Restaurants are short of staff to carry dishes between kitchen and tables. A specialist maker, selling through dealers, needs a self-driving serving robot with four open trays. It works among seated guests and hurrying staff on level indoor floors, often tiled and wet. It finds its own way, takes orders on a touch screen, and returns to its charger alone. Staff load it from the front or back, stop it at once with one button, and wash the trays away from the robot. Spilled drinks must not reach the electrics. Dealers' technicians repair it on site with hand tools. They change a worn battery with the robot standing on its wheels.

| Need | Target or limit |
|---|---|
| Volume | 2,000 a year |
| Payload | 10 kg on each tray |
| Crockery | 305 mm plate; 140 mm clear height over every tray |
| Tray floors | 250 to 1,050 mm above the floor |
| Width and depth | 600 mm at most |
| Circle needed to turn round | 700 mm at most |
| Height; mass | 1,450 mm; 50 kg at most |
| Speed | 1.2 m/s |
| Stopping distance, empty or full, wet tile | 0.8 m at most |
| Door sills | 10 mm, at reduced speed |
| Power off, full | Stays put on 1 in 12 |
| Running time | 12 h at 50 W average |
| Leaning hand | 200 N down on the top tray's front or rear rim |
| Blow on stop button | 200 N |
| Push on screen | 50 N |
| Sees floor objects and 750 mm table edges | From 300 mm ahead |

The robot backs on to the maker's existing dock. This has two sprung contacts, 71 and 96 mm above the floor with the upper one positive, which press with 10 N each. It supplies 8 A to a 25.6 V battery. Its infrared beacon is 180 mm above the floor.

# The design

**A tall tower on a small footprint**

The brief asks for four loaded trays on a footprint under 600 mm, so I start with tipping and grip. I budget 39 kg for the robot. Adding up the pieces gives nearer 43 kg, so I calculate with 43 kg empty and 83 kg full.

A single mast behind the trays would leave the sides open. But it blocks loading from the rear, and each 10 kg tray would hang about 250 mm from it, a moment of 25 N m. Two slim pillars, one at each side, leave front and rear open and stand close to the trays' middle. They are 24 mm thick and 426 mm apart inside. The tray's flat floor is 380 mm wide at its waist, which takes the 305 mm plate.

Tray floors lie at 291, 500, 709 and 918 mm. From the 209 mm pitch I lose 2 mm of tray, 36 mm of bracket at the pillar and 1.5 mm of mat, which leaves 169.5 mm. The head's underside at 1,083 mm leaves 163 mm over the top tray.

The base is round, 516 mm across, with the drive wheels on its centre line, so the robot turns on the spot. The trays' rear corners reach further out than the base, to a radius of 297 mm. The turning circle is therefore 595 mm.

**Keeping the drive wheels on the floor**

Four casters carry the corners. If the drive wheels were fixed to the frame, a 10 mm sill under the front casters would lift them by 10 × 179/334 = 5.4 mm and they would lose grip. So each wheel trails on its own rocker, 102 mm behind a pivot, and can rise 6 mm and drop 8 mm.

A coil spring round a damper presses the rocker down with 30 N at 148 mm from the pivot. That is 44 N at the wheel. With about 35 N of wheel, clamp and rocker weight, each wheel presses with 79 N, and the pair carries 38% of the empty robot.

The spring alone is not enough for a full robot. The same 158 N would be only 19% of 83 kg, and on wet tile (friction 0.3) that brakes at 0.57 m/s², or 1.26 m from full speed. So a rubber buffer under the deck touches each rocker at the empty ride height. As the load sinks the frame on its sprung casters, the buffers press the drive wheels down. I estimate a share of 48% at full load, still to be tested.

The wheels are bought 172 mm hub motors rated at 7 N m, with 18 N m peak. A geared motor beside each wheel would take the room I need for battery and rocker. On 1 in 12 the full robot needs 68 N, or 2.9 N m a wheel. Accelerating at 1 m/s² adds 3.6 N m, 6.5 N m in all. Rolling drag comes on top, but the peak rating covers so short a spell. At 133 rpm they give 1.2 m/s.

Each motor has a spring-applied brake of 4 N m. Together they give 2 × 4/0.086 = 93 N, which holds the 68 N slope and stops the full robot at 1.1 m/s².

**Frame, pillars and trays**

Two 6 mm aluminium plates, 175 mm apart on four posts, make the chassis. They are laser cut, because 2,000 a year does not justify stamping tools of that size. The battery stands low between them: 25.6 V × 25 Ah = 640 Wh.

Each pillar is an aluminium extrusion with screw ports, cable ducts and a light channel, so one profile does four jobs. A 200 N blow on the stop button, 958 mm above the deck, puts 96 N m into each pillar's foot. Four M6 screws share it, the worst at about 750 N. The button sits on the upturned back of a 2.5 mm aluminium crossbeam. If the full 228 mm width shares the blow, the bend sees 200 × 47/237 = 40 MPa; a third of it would see 120, still under 5052-H32's 160.

A tray is one 2 mm aluminium pressing without holes. Four ball studs on its underside snap into rubber sockets, so it lifts off for washing. The sockets also absorb the tolerance between the pillars. Eight brackets a robot make 16,000 castings a year, which suits die casting; the two rockers are die cast as well. A hand on the front rim bends each bracket's rail to about 55 of A380's 160 MPa.

**Spills, skins and wiring**

The shells are PC-ABS mouldings. The front and rear halves draw straight forward and back, so the seam lies at the sides. The top cover reaches out over both and drains outside them. Kerbs surround the pillars and the service opening, and the service lid's skirt hangs outside its kerb. Each shell hangs from the deck by its upper tabs. The lower tabs float on shoulder screws, since plastic grows more than aluminium.

Motor, battery and dock wiring stays in the base. Head power, the stop circuit and the rear light run up the right pillar, the network cable up the left. The stop button has two closed channels. Each drops one of two motor relays in series, and either one also drops both brakes.

One lidar scans at 180 mm through a slot and another at about 65 mm. Two depth cameras in the base look down at the floor, and a third in the head looks over the top tray's rim for table edges.

**Building it and opening it again**

The rockers are built on the bench with motor and damper, then screwed to the bottom plate. The battery bay follows with its boards and computer in place. The deck goes on with the pillars already bolted to it. Then come the pillars' harnesses, shells, top cover and head, and last the trays and battery.

To change the battery, a technician lifts off the lowest tray, removes the service lid and one bar, pulls two plugs and lifts the pack out by its strap. The fuses and boards are under the same lid.

**Against the brief**

- Payload: 10 kg a tray is what the brackets are sized for; the tray pressing is to be tested.
- Crockery: met, with 380 mm of flat width and 163 mm of height at the worst tray.
- Tray heights: met, 291 to 918 mm.
- Width and depth: met, 516 mm, and 596 mm once the base is wider. Turning circle: met, 595 mm, and then 596 mm.
- Height: met, 1,290 mm. Mass: to be weighed, with 39 kg budgeted and about 43 kg summed; the 30 Ah pack adds 1.2 kg and the wider base about 2.5 kg, mostly as a 40 mm ring on each 6 mm plate, which makes about 47 kg of the 50 kg allowed.
- Speed: met, 1.2 m/s.
- Stopping: 0.72 m at the controller's limit of 1 m/s², which leaves 67 ms for delay. Empty on wet tile, grip allows 0.38 × 0.3 × 9.81 = 1.1 m/s², so the margin is thin. There the stop button's brakes, 93 N against 47 N of grip, lock the wheels; if they slide at a friction under 0.24, the limit is missed and the drive springs need more preload. To be tested.
- Slope with power off: the brakes hold, 93 N against 71 N at the 87 kg that the full robot reaches with the wider base and larger pack. On wet tile the drive wheels need 28% of the weight to grip, which rests on the estimated 48%, so this is to be tested.
- Sills: to be tested. From rest, a drive wheel against the sill needs a friction of 0.53, which wet tile does not give. Every sill must be a slow zone in the map, taken at 0.25 m/s. A robot that has stopped against one must back off for a run-up, but by 50 mm at most, as it sees nothing behind it; at 1 m/s² it needs 0.25²/(2 × 1) = 0.031 m.
- Running time: met with a new pack, 640/50 = 12.8 h, but missed once the pack has lost more than 6% of its capacity. So it must become a 30 Ah pack, which with a fifth of its capacity gone still gives 0.8 × 25.6 × 30/50 = 12.3 h; it costs about 1.2 kg and a larger battery bay. At the same energy per litre the pack grows from 3.5 to 4.1 litres, which makes it 24 mm deeper. The power board lies 5 mm behind the present pack and the computer 4 mm in front of it, so the bay has to be laid out anew.
- Leaning hand: the brackets hold; the tray's rim is to be tested.
- Stop-button blow: the metal holds; the plastic round it is to be tested. Whether it topples the empty robot depends on how long it lasts, and must be worked out before release.
- Screen push: missed for a steady push on the empty robot, which tips at about 36 N at that height. The two braced steel stays hold 50 N: at the screen's top edge it bends one strut's foot to 88 × 13/12 = 95 MPa, under DC01's 140. The bought screen's mounting ears are to be tested.
- Sight: about 120 mm ahead for the floor and 230 mm for table edges with the top tray empty, to be tested. Crockery 140 mm high at that tray's front hides edges nearer than about 1.1 m, so a camera clear of the load must be added.
- Dock: met, with strips centred at 71 and 96 mm and the receiver at 180 mm. But the robot backs on blind: a rear obstacle sensor isn't in the model yet and must be added.
- Spills and battery change: provided for; the seals and the two open lidar slots are to be tested.
- Repair with hand tools: the shells' lower screws and the rockers' are reached only from underneath, so a way to raise the robot on site must be worked out.

The main weakness is a steady push at head height. It is worst on the screen just after backing, when the rear casters have swung in to 139 mm behind the centre. By rigid statics, at the budgeted mass, 39 × 9.81 × 0.139/1.25 = 43 N then tips the empty robot, and about 36 N once the springs give. I took that for the narrow footprint, but a guest who leans on the head could pull the robot over. So the base must grow to 596 mm, with the casters 40 mm further out at front and rear: at the 47 kg it then weighs, that gives 36 × 47/39 × 179/139 = 56 N, to be proved in a tilt test with the casters swung in, and the drive springs need more preload for the added weight. Still to be worked out are that preload, the plates and shells at the new radius, and the places of the dock contacts, lidars, cameras and their leads, which all sit near the rim. The model that follows still has the small base and the 25 Ah pack, and both must be replaced in it before I release it. The 200 N on the button is a blow, not a lasting push.

design.py (build123d, millimetres) builds the pieces and their assembly, and ends with product, the parts list, where each made piece names the folder of its shop programs. Its other words: bodies: what moves as one, the first standing still; joins: how the copies of a body hold; joints: a tree, each at 0 in the pose drawn; holds_by: the pair that keeps a setting, or hand, or load; loose: taken away before the rest moves; stops: copies that meet at the end of a range; loops: pins that close a linkage; rolls: how it runs on the floor; springs: their two ends; order: each copy with the way it comes from, and how far; show: about six seconds of the product at work; along: threaded on before the wire is fixed; prop: only held or worked on; carries: the load of its use; yearly: how many are made in a year; spec: the ratings, loads, sizes and flows of such a product; drives: what moves each axis; tools: tool points with their payload; harnesses: wires and cables with their ends, holds and runs, cut to length. Part 1 of 4:

FILE: design.py
"""Restaurant serving robot: round base on two hub wheels, two pillars, four trays, arched head. It drives toward +y."""

import functools
import math

from build123d import *


SIDES = (1, -1)  # right, left
TAN_DRAFT = math.tan(math.radians(0.8))
GAP = 0.3  # between mouldings
CLEAR = {3: 3.4, 4: 4.5, 5: 5.5, 6: 6.6}  # ISO 273 clearance holes
PT_D, PT_LENGTH, PT_PILOT, PT_BOSS, PT_CLEAR = 3.5, 12, 2.8, 7, 4  # thread-forming screws in plastics
STANDOFF_D, STANDOFF_H = 4.2, 8
INSERTS = {3: (4, 4), 4: (5, 8)}  # hole and length of heat-set inserts; the boss is twice the hole
DOWEL_D, DOWEL_L, DOWEL_PROUD, DOWEL_PRESS, DOWEL_SLIP = 4, 12, 5, 3.98, 4.1  # ISO 2338 pins and their two reamed holes
CLINCH = {3: 4.2, 4: 5.4}  # holes for self-clinching nuts
SHEET, BOARD = 2, 1.6

# Base shells
BASE_R, BASE_TOP, BASE_WALL, RIM_ROUND = 258, 240, 3, 5
SKIRT_R, SKIRT_Z, KNEE_R, KNEE_Z, CREASE_R, CREASE_Z = 249, 28, 253, 42, 257.5, 132
SHELL_TOP = BASE_TOP - RIM_ROUND - 1  # the top cover reaches out over the shells, so that spills run off outside
LEDGE_R, RIDGE_R, RIDGE_H, SEAL_W, SEAL_T = 248, 253, 0.9, 4, 3  # a ridge on the shells squeezes a foam strip under the cover by 30 %
HATCH_W, HATCH_H, HATCH_Z = 156, 40, 211
POCKET_Y, SWITCH_Z, MASTER_X, START_X, SOCKET_X = -234, 203, -32, 4, 36
MAGNET_X, MAGNET_Y, MAGNET_Z, MAGNET_SEAT = 40, -239, 222, 6.2
SLIT_W, SLIT_H, SLIT_Z = 36, 5, 180
DOCK_SCREW_X, DOCK_Y = 28, -242
STRIP_L, STRIP_W, STRIP_T, STRIP_R, STRIP_ZS = 120, 12, 0.8, 257, (96, 71)
STRIP_FOOT_Y, STRIP_SCREW_X, CARRIER_Y, CARRIER_SCREW_X = -234, 71, -240, 30
CARRIER_Z = sum(STRIP_ZS) / 2
SLOT_Y, SLOT_Z, SLOT_H = 150, 180, 23  # lidar slot
LOW_SLOT_W, LOW_SLOT_H, LOW_SLOT_Z = 170, 12, 65
WINDOW_W, WINDOW_H, WINDOW_ROUND, WINDOW_Z = 190, 28, 8, 126
LOW_TABS, HIGH_TABS = [(-184, 142), (0, 238.5), (184, 142)], [(-120, 203), (120, 203)]  # of each shell
REAR_TABS = [(-16, 218), (16, 218)]  # under the two screw wells below the rear of the lowest tray
TAB_W, TAB_LAND, TAB_DRAFT, TAB_NOSE, TAB_LEAD = 18, 5.5, 0.5, 5, 1.5  # each ends in a ramp
TAB_PIN_D, TAB_PIN_L, TAB_PIN_THREAD, TAB_PIN_HOLE = 5, 5, 5, 5.8  # shoulder screws on which the low tabs float
OPENING = [(128, -161, 20), (128, 112, 20), (32, 224, 12)]  # under the lowest tray, over the boards, the battery and the lidar's screws
KERB_W, KERB_H, CROWN_R, PLINTH_H = 2.2, 10, 2400, 2  # kerb and lid are crowned, so spills run off to the sides
LID_SEAL_W, LID_SKIRT, LID_EAR = 6, 5, 11
LID_SCREWS = [(s * x, y) for x, y in ((60, -173), (140, -134), (140, -16), (140, 100), (58, 212)) for s in SIDES]  # outside the seal, in blind bosses
COVER_SCREWS = [(s * 162, y) for y in (60, -84) for s in SIDES]
FACE_WELL_D, COVER_WELL_D, COVER_HOLE = 8.4, 8.6, 5  # at the floor of a screw well; the top cover's leave room for its shrinkage
PILLAR_GAP, PILLAR_LEAD = 2, 1.5  # round each pillar in the top cover, filled by a foam strip
COVER_FEET = [(s * x, y) for x, y in ((178, -138), (90, -196), (195, 20), (178, 138), (62, 222)) for s in SIDES]

# Chassis
PLATE_R, PLATE_Z, PLATE_T, DECK_Z = 244, 33, 6, 214
PLATE_TOP, DECK_TOP = PLATE_Z + PLATE_T, DECK_Z + PLATE_T
DECK_REAR, DECK_WINDOW, DECK_WINDOW_Y = -REAR_TABS[0][1] - TAB_LAND, (256, 330), -30
POST_D, POST_H, POST_THREAD = 16, DECK_Z - PLATE_TOP, 14
POSTS = [(s * 198, y) for y in (104, -104) for s in SIDES]
BATTERY, BATTERY_Y, BATTERY_PLAY, SUPPORT = (160, 120, 180), 12, 1, (196, 140)  # it is lifted out through the service opening
PAD = (140, 20, 10)  # squeezed to 7
BAR_W, BAR_T, BAR_SCREW_X = 28, 3, 115
BAY_Z, BAY_HALF, BAY_FOOT, BAY_LEG, BAY_REAR, BAY_FRONT = 155, 100, 119, 160, -170, 208
BAY_TOP = BAY_Z + SHEET
BAY_SCREWS = [(s * 112, BATTERY_Y + y) for y in (52, -52) for s in SIDES]
SUPPORT_SCREWS = [(s * 90, BATTERY_Y + y) for y in (45, -45) for s in SIDES]
BAR_SCREWS = [(s * BAR_SCREW_X, BATTERY_Y) for s in SIDES]

# Running gear
# The frame stands on four sprung casters, and each drive wheel trails on a rocker of its own. Empty, the coil springs put 38 % of the weight
# on the drive wheels. A load sinks the frame on to the load buffers, which raise their share to 48 % at 40 kg and carry the frame sideways.
WHEEL_R, WHEEL_W, WHEEL_X, HUB_R = 86, 46, 205, 70
AXLE_D, AXLE_FLATS, AXLE_END, BEARING_ZS = 17, 14, -72, (-21, 9)
ARM_X, ARM_W, ARM_H, ARM_WALL, TAIL_W = 149, 42, 28, 5, 22
ARM_Z = WHEEL_R + AXLE_FLATS / 2
PIVOT_Y, PIVOT_Z, PIN_D, BUSH_D, ARM_NOSE, BUMP, DROOP = 102, 109, 10, 12, 20, 3.5, 4.5  # the wheel rises 6 and drops 8
FORK_GAP, CHEEK, FORK_L, FORK_SCREW_PITCH, FORK_DOWEL_X = ARM_W + 2.4, 6, 42, (28, 20), 18
CLIP_X, CLIP_GROOVE_D, CLIP_GROOVE_W = FORK_GAP / 2 + CHEEK + 0.2, 8, 1.05  # DIN 6799 8
PIN_L = 2 * CLIP_X + 7
CLAMP, CLAMP_PITCH, CLAMP_THREAD = (32, 44, 28), (20, 30), 20
SADDLE_H, SADDLE_BAR, SADDLE_RIB, SADDLE_PITCH = 18, 12.5, 6, 16  # bears four M6 at 8 N m
STOP_LEVER, BUFFER_D, BUFFER_H, BUFFER_STUD, BUFFER_GAP = 60, 20, 10, 12, 5.5  # met at 11.6 of the damper's 16; it gives 2 before that ends
STOP_POST_H = ARM_Z - BUFFER_GAP - BUFFER_H - PLATE_TOP
STOPS = [(s * ARM_X, PIVOT_Y - STOP_LEVER) for s in SIDES]
LOAD_BUFFER_D, LOAD_BUFFER_H, LOAD_BUFFER_STUD, LOAD_BUFFER_SET = 25, 15, 18, 7  # screwed down until it touches at the empty robot's ride height, then locked
LOAD_BUFFER_Z = ARM_Z + ARM_WALL + LOAD_BUFFER_H
LOAD_POST_H = DECK_Z - LOAD_BUFFER_Z - LOAD_BUFFER_SET
DAMPER_Y, DAMPER_L, DAMPER_STROKE, EYE_D, EYE_W = -46, 90, 16, 13, 11.5
DAMPER_TOP = PIVOT_Z + DAMPER_L
SPRING_D, SPRING_WIRE, SPRING_COILS, SPRING_FREE, SPRING_FITTED, SPRING_SEAT = 23, 2, 7, 66, 54, 16  # 30 N
CLEVIS_W, CLEVIS_L, CLEVIS_PITCH = 24, 40, 26
CASTER_R, CASTER_W, TRAIL, CASTER_PLATE, CASTER_PITCH = 32.5, 24, 20, 56, 44  # for sills of 10 at 0.25 m/s; the robot's map marks each sill as a slow zone
FRONT_CASTER, REAR_CASTER_R, REAR_CASTER_ANGLE, CASTER_ROOM = (74, 175), 187, 32, 57
BRIDGE_T, BRIDGE_FOOT, BRIDGE_PITCH = 4, 86, (154, 34)
FRONT_BRIDGE_W, FRONT_BRIDGE_LIP, FRONT_BRIDGE_LEG, FRONT_BRIDGE_HOLES = 82, 18, (-28, 20), (-20, 4)  # the last two from the casters' line

# Electrics in the base
POWER_BOARD, POWER_AT = (180, 110), (0, -108)
POWER_HOLES = [(x, y) for x in (-85, 0, 85) for y in (-50, 50)]
MOTOR_PLUG, MOTOR_PLUG_PEG = (80, 32), (6.17, 6.03)  # Mega-Fit header and its pegs
CONTROL_BOARD, CONTROL_AT = (90, 60), (0, 111)
CONTROL_HOLES = [(x, y) for x in (-41, 41) for y in (-26, 26)]
BOARD_Z = BAY_Z + STANDOFF_H
COMPUTER, COMPUTER_Y, COMPUTER_PITCH, FAN, FAN_PITCH = (110, 80, 28), 116, (120, 68), (40, 40, 10), 32  # it hangs under the bay's front shelf
LIDAR_Y, LIDAR_PITCH, LOW_LIDAR_Y, LOW_LIDAR_PITCH = 195, 40, 213, 47
CAMERA, CAMERA_PITCH, CAMERA_TILT, CAMERA_DROP = (80, 20, 18), 40, -15, 19  # their field is 58 degrees high
CAMERA_R, CAMERA_SPLAY, CAMERA_FOOT, BRACKET_PITCH = 232, 12, 31, 24  # the two in the base see the floor from 120 ahead of the shell

# Pillars
PILLAR_IN, PILLAR_OUT, PILLAR_Y, PILLAR_DEPTH, PILLAR_ROUND, SEAM_Z = 213, 237, -38, 92, 6, 1010
PILLAR_REAR, PILLAR_FRONT = PILLAR_Y - PILLAR_DEPTH / 2, PILLAR_Y + PILLAR_DEPTH / 2
CORE_T, CORE_DEPTH, CORE_ROUND, CORE_TOP, COVER_WALL = 19.5, 85, 4, 1045, 2
PORT_X, PORT_INNER, PORT_OUTER, PORT_THREAD, DUCT_X, DUCT_Y = 10, 11, 37.5, 18, 12, 24
COVER_Z, COVER_PLAY = BASE_TOP + PLINTH_H, 1.5  # the seam takes up tolerance and warmth
CORE_L, COVER_L = CORE_TOP - DECK_TOP, SEAM_Z - COVER_PLAY - COVER_Z
CHANNEL_W, CHANNEL_DEPTH = 10.4, 10
CHANNEL_X, CHANNEL_HOLE, DUCT_HOLE, DUCT_HOLE_ROUND = 6, 8, (16, 14), 3  # cable ways through the deck; hole and duct pass a Micro-Fit 2x4 plug
DUCT_HOLE_Y = (PORT_INNER + PORT_OUTER) / 2
PILLAR_LIGHT, PILLAR_LIGHT_Z = (250, 9), 915

# Trays
TRAY_Z, TRAY_PITCH, TRAYS = 291, 209, 4
TRAY_ZS = [TRAY_Z + k * TRAY_PITCH for k in range(TRAYS)]
TRAY_REAR, TRAY_FRONT, TRAY_HALF, RIM_W, RIM_REAR, RIM_FRONT = -256, 248, 234, 19, 11, 23
RIM_BEAD, RIM_SKIRT, TRAY_FLARE = 6, 9, 15
TRAY_CORNERS = [(180, TRAY_REAR, 55), (PILLAR_IN - 1, -105, 200), (PILLAR_IN - 1, 14, 14), (TRAY_HALF, 36, 30), (TRAY_HALF, TRAY_FRONT, 125)]  # x, y, radius
TRAY_T, MAT_T = 2, 1.5
TRAY_STUD_X, TRAY_STUD_YS, STUD_D, STUD_BALL, STUD_L = 154, (-200, 170), 5, 6.5, 12  # ball studs that pull out of rubber sockets
SOCKET_HOLE, SOCKET_FLANGE, SOCKET_LIP, SOCKET_SEAT = 10, 13, 2, 14.5
RAIL_X, RAIL_W, RAIL_H, RAIL_TIP, RAIL_WALL, RAIL_ENDS = PILLAR_IN - TRAY_STUD_X, 21, 20, 10, 3, (-175, 247)  # tray bracket
STEM_W, STEM_H, STEM_WALL, STEM_BACK, STEM_SCREW_DROP = 78, 36, 4, 6.5, 27

# Head. A row is a section across y: y, half width, top, fullness of the arch
HEIGHT, WALL, PART_Y, ARCH_SPRING = 1290, 2.5, -4, 1090
ARCH_ROWS = ((-176, 230, 1230, 2.35), (-116, 234.5, 1269, 3.05), (-56, 236.2, 1285, 3.35), (PART_Y, PILLAR_OUT, HEIGHT, 3.35))
FACE_ROWS = ((PART_Y, PILLAR_OUT, HEIGHT, 3.35), (20, 233, 1286, 3.3), (44, 223, 1277, 3.2), (68, 206, 1262, 3.1))
BROW = ((PILLAR_REAR, 1158, 90), (-156, 1212, 24))  # where the arch's rear edge sweeps back: y, z, radius
BROW_LEAN = 14
RECESS_TOP, RECESS_FULLNESS = 1218, 2.7
PANEL_Y, PANEL_R, BELLY_Z, BELLY_SLOPE = -150, 370, 1083, 18
STOP_Z, STOP_D, STOP_RING, STOP_WELL = 1178, 38, 76, 54
STOP_PROUD = 18  # latched 5 in, the whole head still stands clear of the ring to be twisted
STOP_HOLE, STOP_KEY_W, STOP_OVER_KEY = 22.3, 3.2, 24.1  # IEC 60947-5-1 panel hole
LENS_W, LENS_H, LENS_Z, LENS_SAG = 162, 9, 1230, 3.5
CHIN_Y, FACE_TILT, SCREEN, SCREEN_Z, SCREEN_PITCH, SCREEN_EAR = 63, 12, (232, 146, 12), 1194, (256, 80), 10
BEAM_Z, BEAM_T, BEAM_REAR, BEAM_FRONT, BEAM_BACK_HALF = 1130, 2.5, -122, 22, 114
BEAM_TOP, RISER_H = BEAM_Z + BEAM_T, BEAM_Z - CORE_TOP
PANEL_SCREWS = [(s * 80, z) for z in (1152, 1195) for s in SIDES]
ARCH_SCREWS = [(s * 104, 1223) for s in SIDES]
LEG_SCREWS, LEG_TAB_Y, LEG_TAB_W = [(s * 217, 1147) for s in SIDES], -66, 24
HEAD_SEAM, LAP, LAP_LEAF = 0.5, 3, 1.1  # the face's tongue enters a rebate in the arch
FACE_SCREWS = [(s * x, z) for x, z in ((190, 1147), (154, 1220)) for s in SIDES]
SPEAKER_X, SPEAKER_Z, SPEAKER_PITCH = 172, 1182, 33
STAY_SCREWS = [(s * SCREEN_PITCH[0] / 2, y) for s in SIDES for y in (4, -14)]
STAY_FLANGE, STAY_WEB, STAY_TIE_Z = 10, 18, 1208
STAY_X = SCREEN_PITCH[0] / 2 - STAY_FLANGE
STAY_TIE_SCREWS = [(s * 105, STAY_TIE_Z) for s in SIDES]
REAR_LIGHT, REAR_LIGHT_PITCH, REAR_LIGHT_PLUG_X = (170, 14), 158, 56
HEAD_CAMERA_Y, HEAD_WINDOW, HEAD_WINDOW_Z = 35, (84, 19), 1102  # it looks down past the top tray at table edges from 230 ahead of the shell
SKY_Y, SKY_Z, SKY_PITCH, SKY_HOLE, SKY_WINDOW_D, SKY_WINDOW_Z, ROOF_SLOPE = -40, 1248, 34, 16, 24, 1284.2, 6.5  # ceiling camera

RIGHT, LEFT, FRONT, REAR, UP, DOWN = (1, 0, 0), (-1, 0, 0), (0, 1, 0), (0, -1, 0), (0, 0, 1), (0, 0, -1)


def tan(angle):
    return math.tan(math.radians(angle))


def polar(length, angle):
    return length * math.cos(math.radians(angle)), length * math.sin(math.radians(angle))


def across(y):
    """The plane at y with the product's x and z as its axes; it looks to the rear."""
    return Plane.XZ.offset(-y)


def corners(pitch_x, pitch_y):
    return [(a * pitch_x / 2, b * pitch_y / 2) for a in SIDES for b in SIDES]


def face_plane(z):
    """On the head's tilted front at height z, looking out."""
    return Plane((0, CHIN_Y - (z - BELLY_Z) * tan(FACE_TILT), z), x_dir=LEFT, z_dir=(0, *polar(1, FACE_TILT)))


def camera_seat():
    """On a camera bracket's leg, looking out."""
    y, z = polar(CAMERA_DROP, CAMERA_TILT - 90)
    return Plane((0, y, z - SHEET / 2), x_dir=LEFT, z_dir=(0, *polar(1, CAMERA_TILT))).offset(SHEET / 2)


def rounded(points):
    """A polygon through (x, y, corner radius)."""
    with BuildSketch() as s:
        with BuildLine():
            Polyline([p[:2] for p in points], close=True)
        make_face()
        for x, y, radius in points:
            if radius:
                fillet(s.vertices().sort_by_distance((x, y, 0))[0], radius)
    return s.sketch


def both_sides(points):
    return [*points, *[(-x, *rest) for x, *rest in points[::-1]]]


def bent(points, thickness):
    """The section of a sheet whose middle runs through the points; the inner radius is one thickness."""
    points = [Vector(p) for p in points]
    normals = [(b - a).normalized().cross(Vector(UP)) for a, b in zip(points, points[1:])]
    faces = []
    for s in SIDES:
        for point, a, b in list(zip(points, normals[:1] + normals, normals + normals[-1:]))[::s]:
            corner, turn = point + (a + b) * (s * thickness / 2 / (1 + a.dot(b))), s * a.cross(b).Z
            faces.append((corner.X, corner.Y, 0 if a is b else 2 * thickness if turn > 0 else thickness))
    return rounded(faces)


def drafted(outline, height, angle):
    """A level outline drawn up by height; its sides lean in by angle."""
    with BuildPart() as p:
        extrude(outline, amount=height, dir=UP)
        draft([f for f in p.faces() if abs(f.normal_at().Z) < 0.1], Plane.XY.offset(outline.center().Z), angle)
    return p.part


def boss(diameter, length, bore, depth):
    """A drafted boss along z with its cored end at z = 0."""
    with BuildPart() as p:
        with BuildSketch():
            Circle(diameter / 2)
        extrude(amount=length, taper=-1)
        with BuildSketch():
            Circle(bore / 2)
        extrude(amount=depth, mode=Mode.SUBTRACT)
    return p.part


def insert_boss(thread, length, spare):
    hole, insert = INSERTS[thread]
    return boss(2 * hole, length, hole, insert + spare)


def tapped(diameter, thread, drilled):
    """A blind tapped hole from z = 0 down, with the tap drill's point."""
    core = (diameter - {5: 0.8, 6: 1}[diameter]) / 2
    with BuildPart() as p:
        with BuildSketch(Plane.XZ):
            Polygon((0, 0), (0, -drilled - core * tan(20)), (core, -drilled), (core, -thread), (diameter / 2, -thread), (diameter / 2, 0), align=None)
        revolve()
    return p.part


STANDING = (Align.CENTER, Align.CENTER, Align.MIN)
HANGING = (Align.CENTER, Align.CENTER, Align.MAX)
PILLARS = [Location((s * PILLAR_IN, PILLAR_Y, 0), (0, 0, 90 - 90 * s)) for s in SIDES]  # x points outward
REAR_CASTERS = [polar(REAR_CASTER_R, s * REAR_CASTER_ANGLE - 90) for s in SIDES]
CASTERS = [(s * FRONT_CASTER[0], FRONT_CASTER[1]) for s in SIDES] + REAR_CASTERS
BRIDGES = [Location((x, y, 0), (0, 0, s * REAR_CASTER_ANGLE)) for s, (x, y) in zip(SIDES, REAR_CASTERS)]
BRIDGE_SCREWS = [tuple((b * Pos(x, y)).position)[:2] for b in BRIDGES for x, y in corners(*BRIDGE_PITCH)]
FRONT_BRIDGE_SCREWS = [(s * (FRONT_CASTER[0] + BRIDGE_PITCH[0] / 2), FRONT_CASTER[1] + y) for s in SIDES for y in FRONT_BRIDGE_HOLES]
FORK_SCREWS = [(s * ARM_X + x, PIVOT_Y + y) for s in SIDES for x, y in corners(*FORK_SCREW_PITCH)]
FORK_DOWELS = [(s * ARM_X + k * FORK_DOWEL_X, PIVOT_Y) for s in SIDES for k in SIDES]
CLAMP_DOWELS = [(0, s * CLAMP_PITCH[1] / 2) for s in SIDES]
CLEVIS_SCREWS = [(s * ARM_X, DAMPER_Y + k * CLEVIS_PITCH / 2) for s in SIDES for k in SIDES]
PORT_YS = (-PORT_OUTER, -PORT_INNER, PORT_INNER, PORT_OUTER)
PILLAR_SCREWS = [(s * (PILLAR_IN + PORT_X), PILLAR_Y + y) for s in SIDES for y in PORT_YS]
HEAD_SCREWS = [(s * (PILLAR_IN + PORT_X), PILLAR_Y + k * PORT_INNER) for s in SIDES for k in SIDES]
LOW_SHELL_SCREWS = [(x, s * y) for s in SIDES for x, y in LOW_TABS]
HIGH_SHELL_SCREWS = HIGH_TABS + [(x, -y) for x, y in REAR_TABS]
LIDAR_SCREWS = [(x, LIDAR_Y + y) for x, y in corners(LIDAR_PITCH, LIDAR_PITCH)]
LOW_LIDAR_SCREWS = [(s * LOW_LIDAR_PITCH / 2, LOW_LIDAR_Y) for s in SIDES]
BOARD_SCREWS = [(at[0] + x, at[1] + y) for at, holes in ((POWER_AT, POWER_HOLES), (CONTROL_AT, CONTROL_HOLES)) for x, y in holes]
COMPUTER_SCREWS = [(x, COMPUTER_Y + y) for x, y in corners(*COMPUTER_PITCH)]
CAMERA_BRACKETS = [Rot(0, 0, -s * CAMERA_SPLAY) * Pos(0, CAMERA_R, BAY_Z) for s in SIDES] + [Pos(0, HEAD_CAMERA_Y, BEAM_Z)]
CAMERA_BRACKET_SCREWS = [tuple((b * Pos(s * BRACKET_PITCH / 2, -CAMERA_FOOT)).position)[:2] for b in CAMERA_BRACKETS[:2] for s in SIDES]
MAST_SCREWS = [(s * BRACKET_PITCH / 2, HEAD_CAMERA_Y - CAMERA_FOOT) for s in SIDES]
SPEAKER_SCREWS = [(s * (SPEAKER_X + k * SPEAKER_PITCH / 2), SPEAKER_Z + k * SPEAKER_PITCH / 2) for s in SIDES for k in SIDES]


# Chassis and running gear


def tab_notches(screws):
    """Steps in a plate's rim that locate the shells' outer tabs."""
    with BuildSketch() as s:
        with Locations([(x + math.copysign(28 - TAB_W / 2, x), y + math.copysign(30 + TAB_LAND, y)) for x, y in screws if x]):
            RectangleRounded(60, 60, 2)
    return s.sketch


def battery_way():
    with BuildSketch() as s:
        with Locations((0, BATTERY_Y)):
            RectangleRounded(BATTERY[0] + 2 * BATTERY_PLAY, BATTERY[1] + 2 * BATTERY_PLAY, 3)
    return s.sketch


def make_bottom_plate():
    with BuildPart() as p:
        with BuildSketch() as s:
            Circle(PLATE_R)
            with Locations([(side * (WHEEL_X + 24), 0) for side in SIDES]):
                RectangleRounded(100, 168, 8, mode=Mode.SUBTRACT)
            for x, y in CASTERS:
                with Locations(Location((x, y), math.degrees(math.atan2(y, x)))):
                    Circle(CASTER_ROOM, mode=Mode.SUBTRACT)
                    Rectangle(80, 84, align=(Align.MIN, Align.CENTER), mode=Mode.SUBTRACT)
            add(tab_notches(LOW_SHELL_SCREWS), mode=Mode.SUBTRACT)
            fillet([v for v in s.vertices() if math.hypot(v.X, v.Y) > PLATE_R - 0.1], 3)
            add(battery_way(), mode=Mode.SUBTRACT)
        extrude(amount=PLATE_T)
        for places, diameter in ((POSTS + STOPS + FORK_SCREWS, CLEAR[6]), (BAY_SCREWS + SUPPORT_SCREWS + BRIDGE_SCREWS + FRONT_BRIDGE_SCREWS, 5),
                                 (LOW_SHELL_SCREWS, 4), (LOW_LIDAR_SCREWS, 3), (FORK_DOWELS, DOWEL_SLIP)):
            with Locations(places):
                Hole(diameter / 2)
    return p.part


def make_deck():
    with BuildPart() as p:
        with BuildSketch():
            Circle(PLATE_R + 4)
            add(tab_notches([(x, way * y) for way in SIDES for x, y in HIGH_TABS]), mode=Mode.SUBTRACT)
            with Locations((0, DECK_REAR)):
                Rectangle(400, 40, align=(Align.CENTER, Align.MAX), mode=Mode.SUBTRACT)
            with Locations((0, DECK_WINDOW_Y)):
                RectangleRounded(*DECK_WINDOW, 50, mode=Mode.SUBTRACT)
            with Locations([(s * DECK_WINDOW[0] / 2, BATTERY_Y) for s in SIDES]):  # lugs for the battery bar
                RectangleRounded(DECK_WINDOW[0] - 2 * BAR_SCREW_X + 20, BAR_W, 8)
            with Locations(PILLARS):  # cable ways into the ducts and the light channel
                with Locations((DUCT_X, -DUCT_HOLE_Y)):
                    RectangleRounded(*DUCT_HOLE, DUCT_HOLE_ROUND, mode=Mode.SUBTRACT)
                with Locations((CHANNEL_X, 0)):
                    Circle(CHANNEL_HOLE / 2, mode=Mode.SUBTRACT)
        extrude(amount=PLATE_T)
        for places, diameter in ((POSTS + STOPS + PILLAR_SCREWS, CLEAR[6]), (CLEVIS_SCREWS, CLEAR[5]), (LIDAR_SCREWS, CLEAR[3]),
                                 (HIGH_SHELL_SCREWS + COVER_SCREWS, 4), (BAR_SCREWS, 5)):
            with Locations(places):
                Hole(diameter / 2)
    return p.part


def tapped_post(height):
    with BuildPart() as p:
        Cylinder(POST_D / 2, height, align=STANDING)
        chamfer(p.edges().filter_by(GeomType.CIRCLE), 0.5)
        with Locations(Pos(0, 0, height), Rot(180, 0, 0)):
            add(tapped(6, POST_THREAD, POST_THREAD + 3), mode=Mode.SUBTRACT)
    return p.part


def make_chassis_post():
    return tapped_post(POST_H)


def make_load_post():
    return tapped_post(LOAD_POST_H)


def make_stop_post():
    with BuildPart() as p:
        Cylinder(POST_D / 2, STOP_POST_H, align=STANDING)
        chamfer(p.edges().filter_by(GeomType.CIRCLE), 0.5)
        Hole(3)
    return p.part


def rocker_outline():
    half, tail = ARM_W / 2, TAIL_W / 2
    return rounded(both_sides([(tail, DAMPER_Y - 17, 8), (tail, -35, 4), (half, -27, 8), (half, PIVOT_Y + ARM_NOSE, 8)]))


def saddle_cores():
    with BuildPart() as p:
        for places, low, high in ((corners(*CLAMP_PITCH), 2.35, 3.1), (CLAMP_DOWELS, 1.3, 1.8)):
            with Locations(places):
                Cone(low, high, SADDLE_H, align=STANDING)
    return p.part


def axle_saddle():
    """Two bars under the clamp screws' heads, and two ribs that lead their pull straight on to the axle."""
    with BuildSketch() as s:
        with GridLocations(0, CLAMP_PITCH[1], 1, 2):
            Rectangle(ARM_W - 2, SADDLE_BAR)
        with GridLocations(SADDLE_PITCH, 0, 2, 1):
            Rectangle(SADDLE_RIB, CLAMP_PITCH[1])
        fillet([v for v in s.vertices() if abs(v.X) < SADDLE_PITCH], 1)
    return drafted(s.sketch, SADDLE_H, 3)


@functools.cache
def rocker_casting():
    """A rocker as cast, about the middle of its axle seat: a ribbed channel. The load buffer bears on its floor."""
    outline = rocker_outline()
    with BuildPart() as p:
        add(drafted(outline, ARM_H, -1.5))
        with BuildSketch(Plane.XY.offset(ARM_WALL), mode=Mode.PRIVATE) as pockets:
            add(outline)
            offset(amount=-ARM_WALL)
            with Locations((0, PIVOT_Y - STOP_LEVER + 22), (0, PIVOT_Y - 16)):
                Rectangle(ARM_W, ARM_WALL, mode=Mode.SUBTRACT)
            fillet([v for v in pockets.vertices() if 0 < v.Y < PIVOT_Y], 3)
        for pocket in pockets.sketch.faces():
            add(drafted(pocket, ARM_H, -2), mode=Mode.SUBTRACT)
        add(axle_saddle())
        fillet([e for e in p.edges(Select.NEW) if ARM_WALL + 1 < e.center().Z < SADDLE_H - 1], 1.2)
        fillet(p.edges().filter_by_position(Axis.Z, ARM_WALL - 0.1, ARM_WALL + 0.1), 1)
        add(saddle_cores(), mode=Mode.SUBTRACT)
    return p.part


SPOT_FACE_D = 20


def make_rocker():
    with BuildPart() as p:
        add(rocker_casting())
        with Locations(corners(*CLAMP_PITCH)):
            Hole(CLEAR[6] / 2)
        with Locations(CLAMP_DOWELS):
            Hole(DOWEL_SLIP / 2)
        with Locations(Plane.YZ * Pos(PIVOT_Y, PIVOT_Z - ARM_Z)):
            Hole(BUSH_D / 2)
        with Locations(Plane.YZ * Pos(DAMPER_Y, PIVOT_Z - ARM_Z)):
            Hole(3)
        with Locations([Plane((s * ARM_W / 2, PIVOT_Y, PIVOT_Z - ARM_Z), z_dir=(s, 0, 0)) for s in SIDES]):
            Cylinder(SPOT_FACE_D / 2, 3, align=STANDING, mode=Mode.SUBTRACT)
    return p.part


FORK_BORE_Z, FORK_BASE, FORK_WEB_Z = PIVOT_Z - PLATE_TOP, 10, 40


def pivot_bracket_section():
    with BuildSketch() as s:
        Rectangle(FORK_GAP + 2 * CHEEK, FORK_BORE_Z + 12, align=(Align.CENTER, Align.MIN))
        with Locations((0, FORK_BASE)):
            Rectangle(FORK_GAP, FORK_WEB_Z - FORK_BASE, align=(Align.CENTER, Align.MIN), mode=Mode.SUBTRACT)
        with Locations((0, FORK_WEB_Z + CHEEK)):
            Rectangle(FORK_GAP, 60, align=(Align.CENTER, Align.MIN), mode=Mode.SUBTRACT)
        fillet(s.vertices(), 1.5)
    return s.sketch


def make_pivot_bracket():
    with BuildPart() as p:
        extrude(Plane.XZ * pivot_bracket_section(), amount=FORK_L / 2, both=True)
        with Locations(Plane.YZ * Pos(0, FORK_BORE_Z)):
            Hole(PIN_D / 2)
        with Locations(corners(*FORK_SCREW_PITCH)):
            Hole(3, FORK_BASE + 1)
        with GridLocations(2 * FORK_DOWEL_X, 0, 2, 1):
            Hole(DOWEL_PRESS / 2, FORK_BASE + 1)
    return p.part


PIN_PLAY = 0.04


def make_pivot_pin():
    with BuildPart() as p:
        Cylinder((PIN_D - PIN_PLAY) / 2, PIN_L)
        chamfer(p.edges().filter_by(GeomType.CIRCLE), 0.5)
        with BuildSketch(Plane.XZ):
            with Locations([(CLIP_GROOVE_D / 2, s * (CLIP_X + CLIP_GROOVE_W / 2)) for s in SIDES]):
                Rectangle(2, CLIP_GROOVE_W, align=(Align.MIN, Align.CENTER))
        revolve(mode=Mode.SUBTRACT)
    return p.part


CLAMP_GAP, CLAMP_GROOVE = 0.5, AXLE_D + 0.1


def make_axle_clamp():
    """Its groove is shallower than the axle's flats, so the screws squeeze the axle against the rocker."""
    with BuildPart() as p:
        Box(*CLAMP, align=HANGING)
        Box(CLAMP[0], CLAMP_GROOVE, AXLE_FLATS - CLAMP_GAP, align=HANGING, mode=Mode.SUBTRACT)
        chamfer(p.edges().filter_by(Axis.X).group_by(Axis.Z)[-1].sort_by(Axis.Y)[1:3], 0.5)
        with Locations(corners(*CLAMP_PITCH)):
            add(tapped(6, CLAMP_THREAD, CLAMP[2]), mode=Mode.SUBTRACT)
        with Locations(CLAMP_DOWELS):
            Hole(DOWEL_PRESS / 2)
    return p.part


CLEVIS_DROP, CLEVIS_BASE = DECK_Z - DAMPER_TOP, 7.5


def damper_clevis_section():
    with BuildSketch() as s:
        Rectangle(CLEVIS_W, CLEVIS_DROP + 8, align=(Align.CENTER, Align.MAX))
        with Locations((0, -CLEVIS_BASE)):
            Rectangle(CLEVIS_W - 2 * CHEEK, 30, align=(Align.CENTER, Align.MAX), mode=Mode.SUBTRACT)
        fillet(s.vertices(), 0.8)
    return s.sketch


def make_damper_clevis():
    with BuildPart() as p:
        extrude(Plane.XZ * damper_clevis_section(), amount=CLEVIS_L / 2, both=True)
        with Locations(Plane.YZ * Pos(0, -CLEVIS_DROP)):
            Hole(3)
        with GridLocations(0, CLEVIS_PITCH, 1, 2):
            Hole(2.5)
    return p.part


def make_spring():
    with BuildPart() as p:
        Cylinder(SPRING_D / 2, SPRING_FITTED, align=STANDING)
        Hole(SPRING_D / 2 - SPRING_WIRE)
    return p.part


def make_caster_bridge():
    leg, low, high = CASTER_ROOM + 1 + BRIDGE_T / 2, BRIDGE_T / 2, ARM_Z - PLATE_TOP + BRIDGE_T / 2
    with BuildPart() as p:
        extrude(Plane.XZ * bent(both_sides([(BRIDGE_FOOT, low), (leg, low), (leg, high)]), BRIDGE_T), amount=CASTER_PLATE / 2 + 2, both=True)
        with Locations(corners(CASTER_PITCH, CASTER_PITCH) + corners(*BRIDGE_PITCH)):
            Hole(CLEAR[5] / 2)
    return p.part


def make_front_bridge():
    """Carries both front casters; a lip along each edge stiffens its span."""
    caster, (rear, front) = FRONT_CASTER[0], FRONT_BRIDGE_LEG
    leg, low, high, lip = caster + CASTER_ROOM + 1 + BRIDGE_T / 2, BRIDGE_T / 2, ARM_Z - PLATE_TOP + BRIDGE_T / 2, (FRONT_BRIDGE_W - BRIDGE_T) / 2
    lip_end = leg - 3 * BRIDGE_T
    with BuildPart() as p:
        extrude(across(front) * bent(both_sides([(caster + BRIDGE_FOOT, low), (leg, low), (leg, high)]), BRIDGE_T), amount=front - rear, dir=REAR)
        chamfer([e for e in p.edges().filter_by(Axis.Z).group_by(Axis.Y)[-1] if e.center().Z < BRIDGE_T], 11)
        extrude(Plane.YZ * bent(both_sides([(lip, high - low + FRONT_BRIDGE_LIP), (lip, high)]), BRIDGE_T), amount=lip_end, both=True)
        fillet([p.edges().filter_by(Axis.Z).sort_by_distance((s * lip_end, y, high))[0] for s in SIDES for y in FRONT_BRIDGE_LEG], BRIDGE_T)
        with GridLocations(2 * caster, 0, 2, 1), Locations(corners(CASTER_PITCH, CASTER_PITCH)):
            Hole(CLEAR[5] / 2)
        with Locations([(x, y - FRONT_CASTER[1]) for x, y in FRONT_BRIDGE_SCREWS]):
            Hole(CLEAR[5] / 2)
    return p.part


def make_battery_support():
    """The floor of the pocket in the bottom plate in which the battery stands."""
    with BuildPart() as p:
        with BuildSketch(), Locations((0, BATTERY_Y)):
            RectangleRounded(*SUPPORT, 8)
        extrude(amount=SHEET)
        with Locations(SUPPORT_SCREWS):
            Hole(CLEAR[5] / 2)
    return p.part


def make_battery_bay():
    """A bridge that guides the battery; its rear shelf carries the power board, its front shelf the control board, the computer and the depth cameras."""
    low, under = SHEET / 2, BAY_Z - PLATE_TOP
    with BuildPart() as p:
        with BuildSketch(Plane.XY.offset(under)):
            with Locations((0, (BAY_FRONT + BAY_REAR) / 2)):
                RectangleRounded(2 * BAY_HALF - 12, BAY_FRONT - BAY_REAR, 8)
        extrude(amount=SHEET)
        extrude(across(BATTERY_Y) * bent(both_sides([(BAY_FOOT, low), (BAY_HALF, low), (BAY_HALF, under + low)]), SHEET), amount=BAY_LEG / 2, both=True)
        extrude(battery_way(), amount=under + SHEET, mode=Mode.SUBTRACT)
        for places, diameter in ((BAY_SCREWS, CLEAR[5]), (BOARD_SCREWS, STANDOFF_D), (COMPUTER_SCREWS, CLINCH[3]), (CAMERA_BRACKET_SCREWS, CLEAR[4])):
            with Locations(places):
                Hole(diameter / 2)
    return p.part


def make_battery_bar():
    """Spans the deck's window and holds the battery down through a foam pad."""
    with BuildPart() as p:
        with BuildSketch(), Locations((0, BATTERY_Y)):
            RectangleRounded(2 * BAR_SCREW_X + 18, BAR_W, 5)
        extrude(amount=BAR_T)
        with Locations(BAR_SCREWS):
            Hole(CLEAR[5] / 2)
    return p.part


def make_battery_pad():
    with BuildPart() as p:
        with BuildSketch():
            RectangleRounded(*PAD[:2], 3)
        extrude(amount=PAD[2])
    return p.part


def make_camera_bracket():
    """Hangs by its foot from z = 0, with the bend at y = 0."""
    y, z = polar(CAMERA_DROP + 7, CAMERA_TILT - 90)
    with BuildPart() as p:
        extrude(Plane.YZ * bent([(-CAMERA_FOOT - 8, -SHEET / 2), (0, -SHEET / 2), (y, z - SHEET / 2)], SHEET), amount=CAMERA_PITCH / 2 + 7, both=True)
        with Locations([(s * BRACKET_PITCH / 2, -CAMERA_FOOT) for s in SIDES]):
            Hole(CLINCH[4] / 2, 2 * SHEET)
        with Locations(camera_seat()), GridLocations(CAMERA_PITCH, 0, 2, 1):
            Hole(CLEAR[3] / 2, 2 * SHEET)
        with BuildSketch(camera_seat()), Locations((0, -4)):  # for the camera's plug
            RectangleRounded(18, 20, 3)
        extrude(amount=2 * SHEET, both=True, mode=Mode.SUBTRACT)
    return p.part


def bare_board(size, holes):
    with BuildPart() as p:
        with BuildSketch():
            Rectangle(*size)
        extrude(amount=BOARD)
        for hole in holes:
            with Locations(hole):
                Hole(1.6)
    return p.part


REAR_LIGHT_HOLES = [(s * REAR_LIGHT_PITCH / 2, 0) for s in SIDES]


def make_power_board():
    with BuildPart() as p:
        add(bare_board(POWER_BOARD, POWER_HOLES))
        with Locations(both_sides([MOTOR_PLUG])), Locations(both_sides([MOTOR_PLUG_PEG])):
            Hole(1.5)
    return p.part


def make_control_board():
    return bare_board(CONTROL_BOARD, CONTROL_HOLES)


def make_rear_light_board():
    return bare_board(REAR_LIGHT, REAR_LIGHT_HOLES)


def make_pillar_light_board():
    return bare_board(PILLAR_LIGHT, [])


# Base shells


@functools.cache
def drum(inset=0):
    """The base's outer body, or what lies inset inside it."""
    with BuildPart() as p:
        with BuildSketch(Plane.XZ):
            add(rounded([(0, SKIRT_Z, 0), (SKIRT_R - inset, SKIRT_Z, 0), (KNEE_R - inset, KNEE_Z, 40), (CREASE_R - inset, CREASE_Z, 0),
                         (BASE_R - inset, BASE_TOP, 0), (0, BASE_TOP, 0)]))
        revolve()
    return p.part


def within(shape, body):
    with BuildPart() as p:
        add(shape)
        add(body, mode=Mode.INTERSECT)
    return p.part


def shell_tab(ramp, fixed):
    """ramp: 1 on a low tab, whose nose slopes on top, -1 on a high one."""
    tip = -TAB_LAND - TAB_NOSE
    with BuildPart() as p:
        with BuildSketch(across(tip)):
            Rectangle(TAB_W, WALL + 2 * tip * tan(TAB_DRAFT))
        extrude(amount=-55, taper=-TAB_DRAFT)
        with BuildSketch(Plane.YZ):
            Polygon((tip, ramp * (WALL / 2 - TAB_LEAD)), (-TAB_LAND, ramp * WALL / 2), (tip, ramp * WALL / 2), align=None)
        extrude(amount=TAB_W, both=True, mode=Mode.SUBTRACT)
        if fixed:
            with BuildSketch():
                if ramp > 0:
                    Circle(TAB_PIN_HOLE / 2)
                else:
                    Polygon(*both_sides([(CLEAR[4] / 2 + 0.4, tip), (CLEAR[4] / 2, 0)]), align=None)
                    Circle(CLEAR[4] / 2)
            extrude(amount=WALL, both=True, mode=Mode.SUBTRACT)
    return p.part


def shell_tabs(way):
    """A shell hangs on the deck by its high tabs. The low ones pass 1.25 under the bottom plate and float on their screws' shoulders"""
    with BuildPart() as p:
        for tabs, z, ramp in ((LOW_TABS, PLATE_Z - TAB_PIN_L / 2, 1), (HIGH_TABS + (REAR_TABS if way < 0 else []), DECK_TOP + WALL / 2, -1)):
            for x, y in tabs:
                tab = shell_tab(ramp, (x, way * y) in LOW_SHELL_SCREWS + HIGH_SHELL_SCREWS)
                with Locations(Location((x, way * y, z), 90 - 90 * way)):
                    add(tab)
        add(drum(BASE_WALL / 3), mode=Mode.INTERSECT)
    return p.part


def half_shell(way):
    """The front (1) or rear (-1) half of the drum's wall, with a ledge for the top cover's seal."""
    wall = BASE_R - BASE_WALL / 2
    with BuildPart() as p:
        add(drum())
        add(drum(BASE_WALL), mode=Mode.SUBTRACT)
        split(bisect_by=Plane.XY.offset(SHELL_TOP), keep=Keep.BOTTOM)
        with BuildSketch(Plane.XZ):  # its flanks lead in under the seal and shed water
            Polygon((BASE_R - GAP, SHELL_TOP), (RIDGE_R, SHELL_TOP + RIDGE_H), (LEDGE_R, SHELL_TOP), (LEDGE_R, SHELL_TOP - 1.5), (wall, SHELL_TOP - 3), align=None)
        revolve()
        split(bisect_by=Plane((0, way * GAP / 2, 0), z_dir=(0, way, 0)))
        add(shell_tabs(way))
    return p.part


def service_pocket(grow=0):
    """The room behind the hatch"""
    with BuildPart() as p:
        with BuildSketch(across(POCKET_Y + grow)):
            with Locations((0, HATCH_Z)):
                RectangleRounded(HATCH_W + 2 * grow, HATCH_H - 1 + 2 * grow, 4 + grow)
        extrude(amount=35, taper=-1)
    return p.part


STRIP_SCREWS = [(s * STRIP_SCREW_X, z) for z in STRIP_ZS for s in SIDES]
CARRIER_SCREWS = [(s * CARRIER_SCREW_X, CARRIER_Z) for s in SIDES]
DOCK_SCREWS = [(s * DOCK_SCREW_X, SLIT_Z) for s in SIDES]
MAGNETS = [(s * MAGNET_X, MAGNET_Z) for s in SIDES]


def rear_shell_bosses():
    """For contacts, carrier and dock sensor"""
    with BuildPart() as p:
        with Locations(across(STRIP_FOOT_Y)), Locations(STRIP_SCREWS):
            add(insert_boss(3, 15, 4.5))
        for y, places in ((CARRIER_Y, CARRIER_SCREWS), (DOCK_Y, DOCK_SCREWS)):
            with Locations(across(y)), Locations(places):
                add(boss(PT_BOSS, 18, PT_PILOT, 10.5))
        add(drum(BASE_WALL / 3), mode=Mode.INTERSECT)
    return p.part


def contact_recesses():
    with BuildPart() as p:
        with BuildSketch(across(-230)):
            with Locations([(0, z) for z in STRIP_ZS]):
                SlotOverall(STRIP_L + 10, STRIP_W + 5)
        extrude(amount=35)
        add(drum(0.7), mode=Mode.SUBTRACT)
    return p.part


def make_rear_shell():
    with BuildPart() as p:
        add(half_shell(-1))
        add(within(service_pocket(BASE_WALL), drum(BASE_WALL / 3)))
        add(service_pocket(), mode=Mode.SUBTRACT)
        add(rear_shell_bosses())
        with Locations([Plane((x, MAGNET_Y, z), z_dir=FRONT) for x, z in MAGNETS]):
            add(boss(10, POCKET_Y - MAGNET_Y + 1, MAGNET_SEAT, 3))
            Cylinder(2, POCKET_Y - MAGNET_Y, align=STANDING, mode=Mode.SUBTRACT)
        add(contact_recesses(), mode=Mode.SUBTRACT)
        with BuildSketch(across(-225)):
            with Locations([(0, z) for z in STRIP_ZS]):
                Rectangle(STRIP_L + 2 * GAP, STRIP_W + 2 * GAP)
            with Locations((0, SLIT_Z)):
                SlotOverall(SLIT_W, SLIT_H)
            with Locations((MASTER_X, SWITCH_Z)):
                Rectangle(28.2, 11.2)  # cut-out of KCD3 size
            with Locations((START_X, SWITCH_Z)):
                Circle(6.1)
            with Locations((SOCKET_X, SWITCH_Z)):
                Circle(8.1)  # GX16 panel hole
        extrude(amount=40, mode=Mode.SUBTRACT)
    return p.part


def lidar_slot(grow=0):
    """The gap through which the upper lidar scans"""
    half, depth = SLOT_H / 2 + grow, 120
    with BuildPart() as p:
        with BuildSketch(Plane.YZ):
            add(rounded([(SLOT_Y - grow, SLOT_Z - half, 1 + grow), (SLOT_Y + depth, SLOT_Z - half - depth * tan(1.5), 0),
                         (SLOT_Y + depth, SLOT_Z + half + depth * tan(1.5), 0), (SLOT_Y - grow, SLOT_Z + half, 1 + grow)]))
        extrude(amount=BASE_R, both=True)
    return p.part


def lidar_notch():
    with BuildPart() as p:
        with BuildSketch(Plane.XY.offset(SLOT_Z - 10)):
            add(rounded(both_sides([(29, SLOT_Y - 10, 0), (25, LIDAR_Y + 26, 24)])))
        extrude(amount=SLOT_H + 10)
    return p.part


def make_front_shell():
    """With openings for both lidars and the depth cameras"""
    with BuildPart() as p:
        add(half_shell(1))
        add(within(lidar_slot(BASE_WALL), drum(BASE_WALL / 3)))
        add(lidar_slot(), mode=Mode.SUBTRACT)
        add(lidar_notch(), mode=Mode.SUBTRACT)
        with BuildSketch(across(BASE_R + 2)):
            with Locations((0, WINDOW_Z)):
                RectangleRounded(WINDOW_W, WINDOW_H, WINDOW_ROUND)
            with Locations((0, LOW_SLOT_Z)):
                SlotOverall(LOW_SLOT_W, LOW_SLOT_H)
        extrude(amount=35, mode=Mode.SUBTRACT)
    return p.part


def window_layer(grow, outer, inner, taper=-0.6):
    with BuildPart() as p:
        with BuildSketch(across(BASE_R + 2)):
            with Locations((0, WINDOW_Z)):
                RectangleRounded(WINDOW_W + 2 * grow, WINDOW_H + 2 * grow, WINDOW_ROUND + grow)
        extrude(amount=40, taper=taper)
        add(drum(outer), mode=Mode.INTERSECT)
        add(drum(inner), mode=Mode.SUBTRACT)
    return p.part


def make_sensor_window():
    """A pane that passes infrared, glued into the front shell by its flange"""
    with BuildPart() as p:
        add(window_layer(-0.35, 0, BASE_WALL + 1))
        add(window_layer(3.5, BASE_WALL, BASE_WALL + 1.8, 0))
        add(window_layer(-2.2, 2, 2 * BASE_WALL), mode=Mode.SUBTRACT)
    return p.part


def hatch_plate():
    with BuildPart() as p:
        with BuildSketch(across(POCKET_Y)):
            with Locations((0, HATCH_Z)):
                RectangleRounded(HATCH_W - GAP, HATCH_H - 1 - GAP, 4)
        extrude(amount=30)
        add(drum(), mode=Mode.INTERSECT)
        add(drum(WALL), mode=Mode.SUBTRACT)
    return p.part


def make_hatch():
    """Two magnets hold it; a push of under 30 N on one end tips the other out."""
    with BuildPart() as p:
        with Locations(across(MAGNET_Y)), Locations(MAGNETS):
            add(boss(10, 16, MAGNET_SEAT, 3))
            Cone(2.6, 2.3, 16, align=STANDING, mode=Mode.SUBTRACT)
        add(drum(BASE_WALL / 3), mode=Mode.INTERSECT)
        add(hatch_plate())
    return p.part


def make_charging_strip():
    """An arc that follows the shell, with a leg and a foot at each end."""
    leg, radius, foot = STRIP_L / 2 - STRIP_T / 2, STRIP_R - STRIP_T / 2, STRIP_FOOT_Y + STRIP_T / 2
    arc_angle = 12
    x, y = polar(radius, arc_angle - 90)
    with BuildLine() as middle:
        ThreePointArc((-x, y), (0, -radius), (x, y))
        for s in SIDES:
            FilletPolyline((s * x, y), (s * leg, y + (leg - x) * tan(arc_angle)), (s * leg, foot), (s * (STRIP_SCREW_X + 6), foot), radius=1 + STRIP_T / 2)
    with BuildPart() as p:
        with BuildSketch():
            for side in (Side.LEFT, Side.RIGHT):
                add(Face(middle.wire().offset_2d(STRIP_T / 2, side=side)))
        extrude(amount=STRIP_W / 2, both=True)
        with Locations(across(foot)), GridLocations(2 * STRIP_SCREW_X, 0, 2, 1):
            Hole(CLEAR[3] / 2, 2)
    return p.part


def carrier_pads(inset=0):
    with BuildPart() as p:
        with BuildSketch(across(CARRIER_Y + (WALL if inset else 1))):
            with Locations([(0, z - CARRIER_Z) for z in STRIP_ZS]):
                RectangleRounded(STRIP_L - 16 - 2 * inset, STRIP_W - 2 * inset, 3 - inset)
        extrude(amount=25, taper=1)
        Cylinder(STRIP_R - STRIP_T - inset, 60, mode=Mode.INTERSECT)
    return p.part


def make_contact_carrier():
    """Two hollow pads that back the strips against the dock's push"""
    with BuildPart() as p:
        with BuildSketch(across(CARRIER_Y + WALL)):
            RectangleRounded(STRIP_L - 8, STRIP_ZS[0] - STRIP_ZS[1] + STRIP_W + 8, 4)
            with GridLocations(2 * CARRIER_SCREW_X, 0, 2, 1):
                Circle(PT_CLEAR / 2, mode=Mode.SUBTRACT)
        extrude(amount=WALL)
        add(carrier_pads())
        add(carrier_pads(2), mode=Mode.SUBTRACT)
    return p.part

def screw_well(diameter, grow=0):
    """The room for an M4 head and its driver, over a floor of one wall that stands on z = 0."""
    with BuildPart() as p:
        with BuildSketch(Plane.XY.offset(WALL - grow)):
            Circle(diameter / 2 + 0.8 * grow)
        extrude(amount=35, taper=-1)
    return p.part


def service_opening(grow=0):
    with BuildSketch() as s:
        add(rounded(both_sides(OPENING)))
        if grow:
            offset(amount=grow)
    return s.sketch


def crowned(grow, low, crown, angle=1):
    """The service opening's outline, grown, from low up to a barrel roof of that height."""
    with BuildPart() as p:
        add(drafted(Pos(0, 0, low) * service_opening(grow), crown + 1 - low, angle))
        with Locations((0, 0, crown - CROWN_R)):
            Cylinder(CROWN_R, 2 * BASE_R, rotation=(90, 0, 0), mode=Mode.INTERSECT)
    return p.part


def pillar_way(grow):
    with BuildSketch() as s:
        with Locations((CORE_T / 2, 0)):
            RectangleRounded(CORE_T + 2 * grow, CORE_DEPTH + 2 * grow, CORE_ROUND + grow)
    return s.sketch


def pillar_opening():
    """Through the top cover, from its underside at z = 0, where a chamfer leads it over the pillar and its seal."""
    with BuildPart() as p:
        extrude(pillar_way(PILLAR_GAP), amount=BASE_WALL + PLINTH_H)
        add(drafted(pillar_way(PILLAR_GAP + PILLAR_LEAD), PILLAR_LEAD, 45))
    return p.part


COVER_WELLS = [(x, y, WALL) for x, y in HIGH_SHELL_SCREWS] + [(x, y, 0) for x, y in COVER_SCREWS]
LID_BOSS_DEPTH = INSERTS[3][1] + 2


def make_top_cover():
    high = BASE_TOP - DECK_TOP
    under, edge, lip = high - BASE_WALL, high - RIM_ROUND, BASE_R - WALL
    with BuildPart() as p:
        with BuildSketch(Plane.XZ):
            add(rounded([(0, under, 0), (lip, under, 0), (lip + 1, 0, 0), (BASE_R, 0, 0), (BASE_R, high, RIM_ROUND), (0, high, 0)]))
        revolve()
        split(bisect_by=Plane.XY.offset(edge))
        with Locations(COVER_WELLS):
            add(screw_well(COVER_WELL_D, WALL))
            add(screw_well(COVER_WELL_D), mode=Mode.SUBTRACT)
            Hole(COVER_HOLE / 2)
        split(bisect_by=Plane.XY.offset(high), keep=Keep.BOTTOM)
        with BuildSketch(Plane.XY.offset(high)), Locations(PILLARS):  # kerbs keep spills out of all three openings
            add(pillar_way(PILLAR_GAP + WALL))
        extrude(amount=PLINTH_H)
        with Locations(PILLARS), Locations((0, 0, under)):
            add(pillar_opening(), mode=Mode.SUBTRACT)
        add(crowned(KERB_W, high, high + KERB_H))
        add(drafted(Pos(0, 0, under) * service_opening(), BASE_WALL + KERB_H + 1, -1), mode=Mode.SUBTRACT)
        with Locations(COVER_FEET):
            Cone(4, 4.2, under, align=STANDING)
            Cone(2.5, CLEAR[4] / 2, under, align=STANDING, mode=Mode.SUBTRACT)
        with Locations([(x, y, high) for x, y in LID_SCREWS]):
            Cone(4, 4.2, LID_BOSS_DEPTH + 2, align=HANGING)
            Cylinder(INSERTS[3][0] / 2, LID_BOSS_DEPTH, align=HANGING, mode=Mode.SUBTRACT)
    return p.part


LID_UNDER = KERB_H - RIDGE_H + SEAL_T


def make_service_lid():
    """A cap whose skirt reaches down outside the kerb. Its ears seat on the top cover with the seal squeezed by 30 %"""
    with BuildPart() as p:
        add(crowned(LID_SKIRT + WALL, 0, LID_UNDER + WALL, 2))
        fillet(p.faces().sort_by(Axis.Z)[-1].edges(), WALL)
        with BuildSketch():
            for x, y in LID_SCREWS:
                with Locations(Location((x, y), math.degrees(math.atan2(y, x)))), Locations((-LID_EAR, 0)):
                    SlotCenterToCenter(2 * LID_EAR, LID_EAR)
        extrude(amount=WALL)
        add(crowned(LID_SKIRT, 0, LID_UNDER, 2), mode=Mode.SUBTRACT)
        with Locations(LID_SCREWS):
            Hole(PT_CLEAR / 2)
    return p.part


# Pillars. In their sections x runs outward from the inner face.


def pillar_core_section():
    """Four screw ports, two cable ducts, the light channel, and rebates for the cover's lips"""
    half, web = CORE_DEPTH / 2, CHANNEL_W / 2 + 2.8
    with BuildSketch() as duct:
        Polygon((2.5, web), (CORE_T - 2, web), (CORE_T - 2, half - 2.5), (PORT_X, half - 2.5), (PORT_X, half - 6), (2.5, half - 6), align=None)
        with Locations((PORT_X, PORT_INNER), (PORT_X, PORT_OUTER)):
            Circle(4.8, mode=Mode.SUBTRACT)
        with Locations((0, DUCT_Y)):
            Rectangle(13, 9, mode=Mode.SUBTRACT)  # land for the tray brackets' threads
        fillet(duct.vertices(), 0.8)
    with BuildSketch() as s:
        add(rounded([(CORE_T, 0, 0), (CORE_T, half, CORE_ROUND), (COVER_WALL + GAP, half, 0.5), (COVER_WALL + GAP, half - 3, 0.4), (0, half - 3, 0.4), (0, 0, 0)]))
        add(duct.sketch, mode=Mode.SUBTRACT)
        mirror(about=Plane.XZ)
        Rectangle(2 * CHANNEL_DEPTH, CHANNEL_W, mode=Mode.SUBTRACT)
        with Locations((2.2, 0)):
            RectangleRounded(1.8, CHANNEL_W + 2.4, 0.4, mode=Mode.SUBTRACT)  # grooves for the lens
        with Locations(((CHANNEL_DEPTH + CORE_T) / 2, 0)):
            RectangleRounded(CORE_T - CHANNEL_DEPTH - 4, CHANNEL_W, 1, mode=Mode.SUBTRACT)
        with Locations([(PORT_X, y) for y in PORT_YS]):
            Circle(2.5, mode=Mode.SUBTRACT)
    return s.sketch


CORE_HOLES = [(s * DUCT_Y, z - TRAY_T - STEM_SCREW_DROP - DECK_TOP) for z in TRAY_ZS for s in SIDES]


def make_pillar_core():
    with BuildPart() as p:
        extrude(pillar_core_section(), amount=CORE_L, dir=UP)
        with Locations([(PORT_X, y, 0) for y in PORT_YS] + [(PORT_X, s * PORT_INNER, CORE_L) for s in SIDES]):
            Cylinder(3, 2 * PORT_THREAD, mode=Mode.SUBTRACT)
        with Locations(Plane.YZ), Locations(CORE_HOLES):
            Cylinder(2.5, 16, mode=Mode.SUBTRACT)
    return p.part


def pillar_cover_section():
    half, thick = PILLAR_DEPTH / 2, PILLAR_OUT - PILLAR_IN
    with BuildSketch() as s:
        add(rounded([(0, -half, 2.5), (thick, -half, PILLAR_ROUND), (thick, half, PILLAR_ROUND), (0, half, 2.5)]))
        offset(amount=-COVER_WALL, mode=Mode.SUBTRACT)
        Rectangle(3 * COVER_WALL, CORE_DEPTH - 6 + 2 * GAP, mode=Mode.SUBTRACT)
        with Locations([(CORE_T + 0.1, y) for y in (-28, 0, 28)]):  # ribs that bear on the core
            Rectangle(thick - CORE_T - 1, 1.5, align=(Align.MIN, Align.CENTER))
    return s.sketch


def make_pillar_cover():
    with BuildPart() as p:
        extrude(pillar_cover_section(), amount=COVER_L, dir=UP)
    return p.part


def pillar_lens_section():
    with BuildSketch() as s:
        Rectangle(2.8, CHANNEL_W - 0.5, align=(Align.MIN, Align.CENTER))
        with Locations((2.2, 0)):
            Rectangle(1.2, CHANNEL_W + 1.8)
    return s.sketch


def make_pillar_lens():
    with BuildPart() as p:
        extrude(pillar_lens_section(), amount=CORE_L, dir=UP)
    return p.part


def head_riser_section():
    with BuildSketch() as s:
        RectangleRounded(12, 2 * PORT_INNER + 12, 3)
        with GridLocations(0, 2 * PORT_INNER, 1, 2):
            Circle(CLEAR[6] / 2, mode=Mode.SUBTRACT)
        RectangleRounded(7, 10, 1.5, mode=Mode.SUBTRACT)
    return s.sketch


def make_head_riser():
    """Carries the crossbeam on the pillar core, inside the arch's leg"""
    with BuildPart() as p:
        extrude(head_riser_section(), amount=RISER_H)
    return p.part


# Trays


def tray_outline(inset=0):
    with BuildSketch() as s:
        add(rounded(both_sides(TRAY_CORNERS)))
        if inset:
            offset(amount=-inset)
    return s.sketch


def rim_plane(drop=0):
    return Plane((0, TRAY_REAR, RIM_REAR - drop), x_dir=RIGHT, z_dir=(0, RIM_REAR - RIM_FRONT, TRAY_FRONT - TRAY_REAR))


@functools.cache
def tray_form(inset=0):
    """All that lies under the tray's upper face, with its floor at z = 0, or by inset further in."""
    low = -3 * TRAY_T - inset
    with BuildPart() as p:
        add(drafted(Pos(0, 0, low) * tray_outline(inset), RIM_FRONT + 2 - low, 1))
        split(bisect_by=rim_plane(inset), keep=Keep.BOTTOM)
        add(drafted(Pos(0, 0, -inset) * tray_outline(RIM_W - inset * tan(45 - TRAY_FLARE / 2)), RIM_FRONT + 2, -TRAY_FLARE), mode=Mode.SUBTRACT)
        fillet(p.faces().filter_by(rim_plane()).edges(), RIM_BEAD - inset)
        fillet(p.faces().filter_by(Plane.XY).sort_by(Axis.Z)[-1].edges(), RIM_BEAD - TRAY_T + inset)
    return p.part
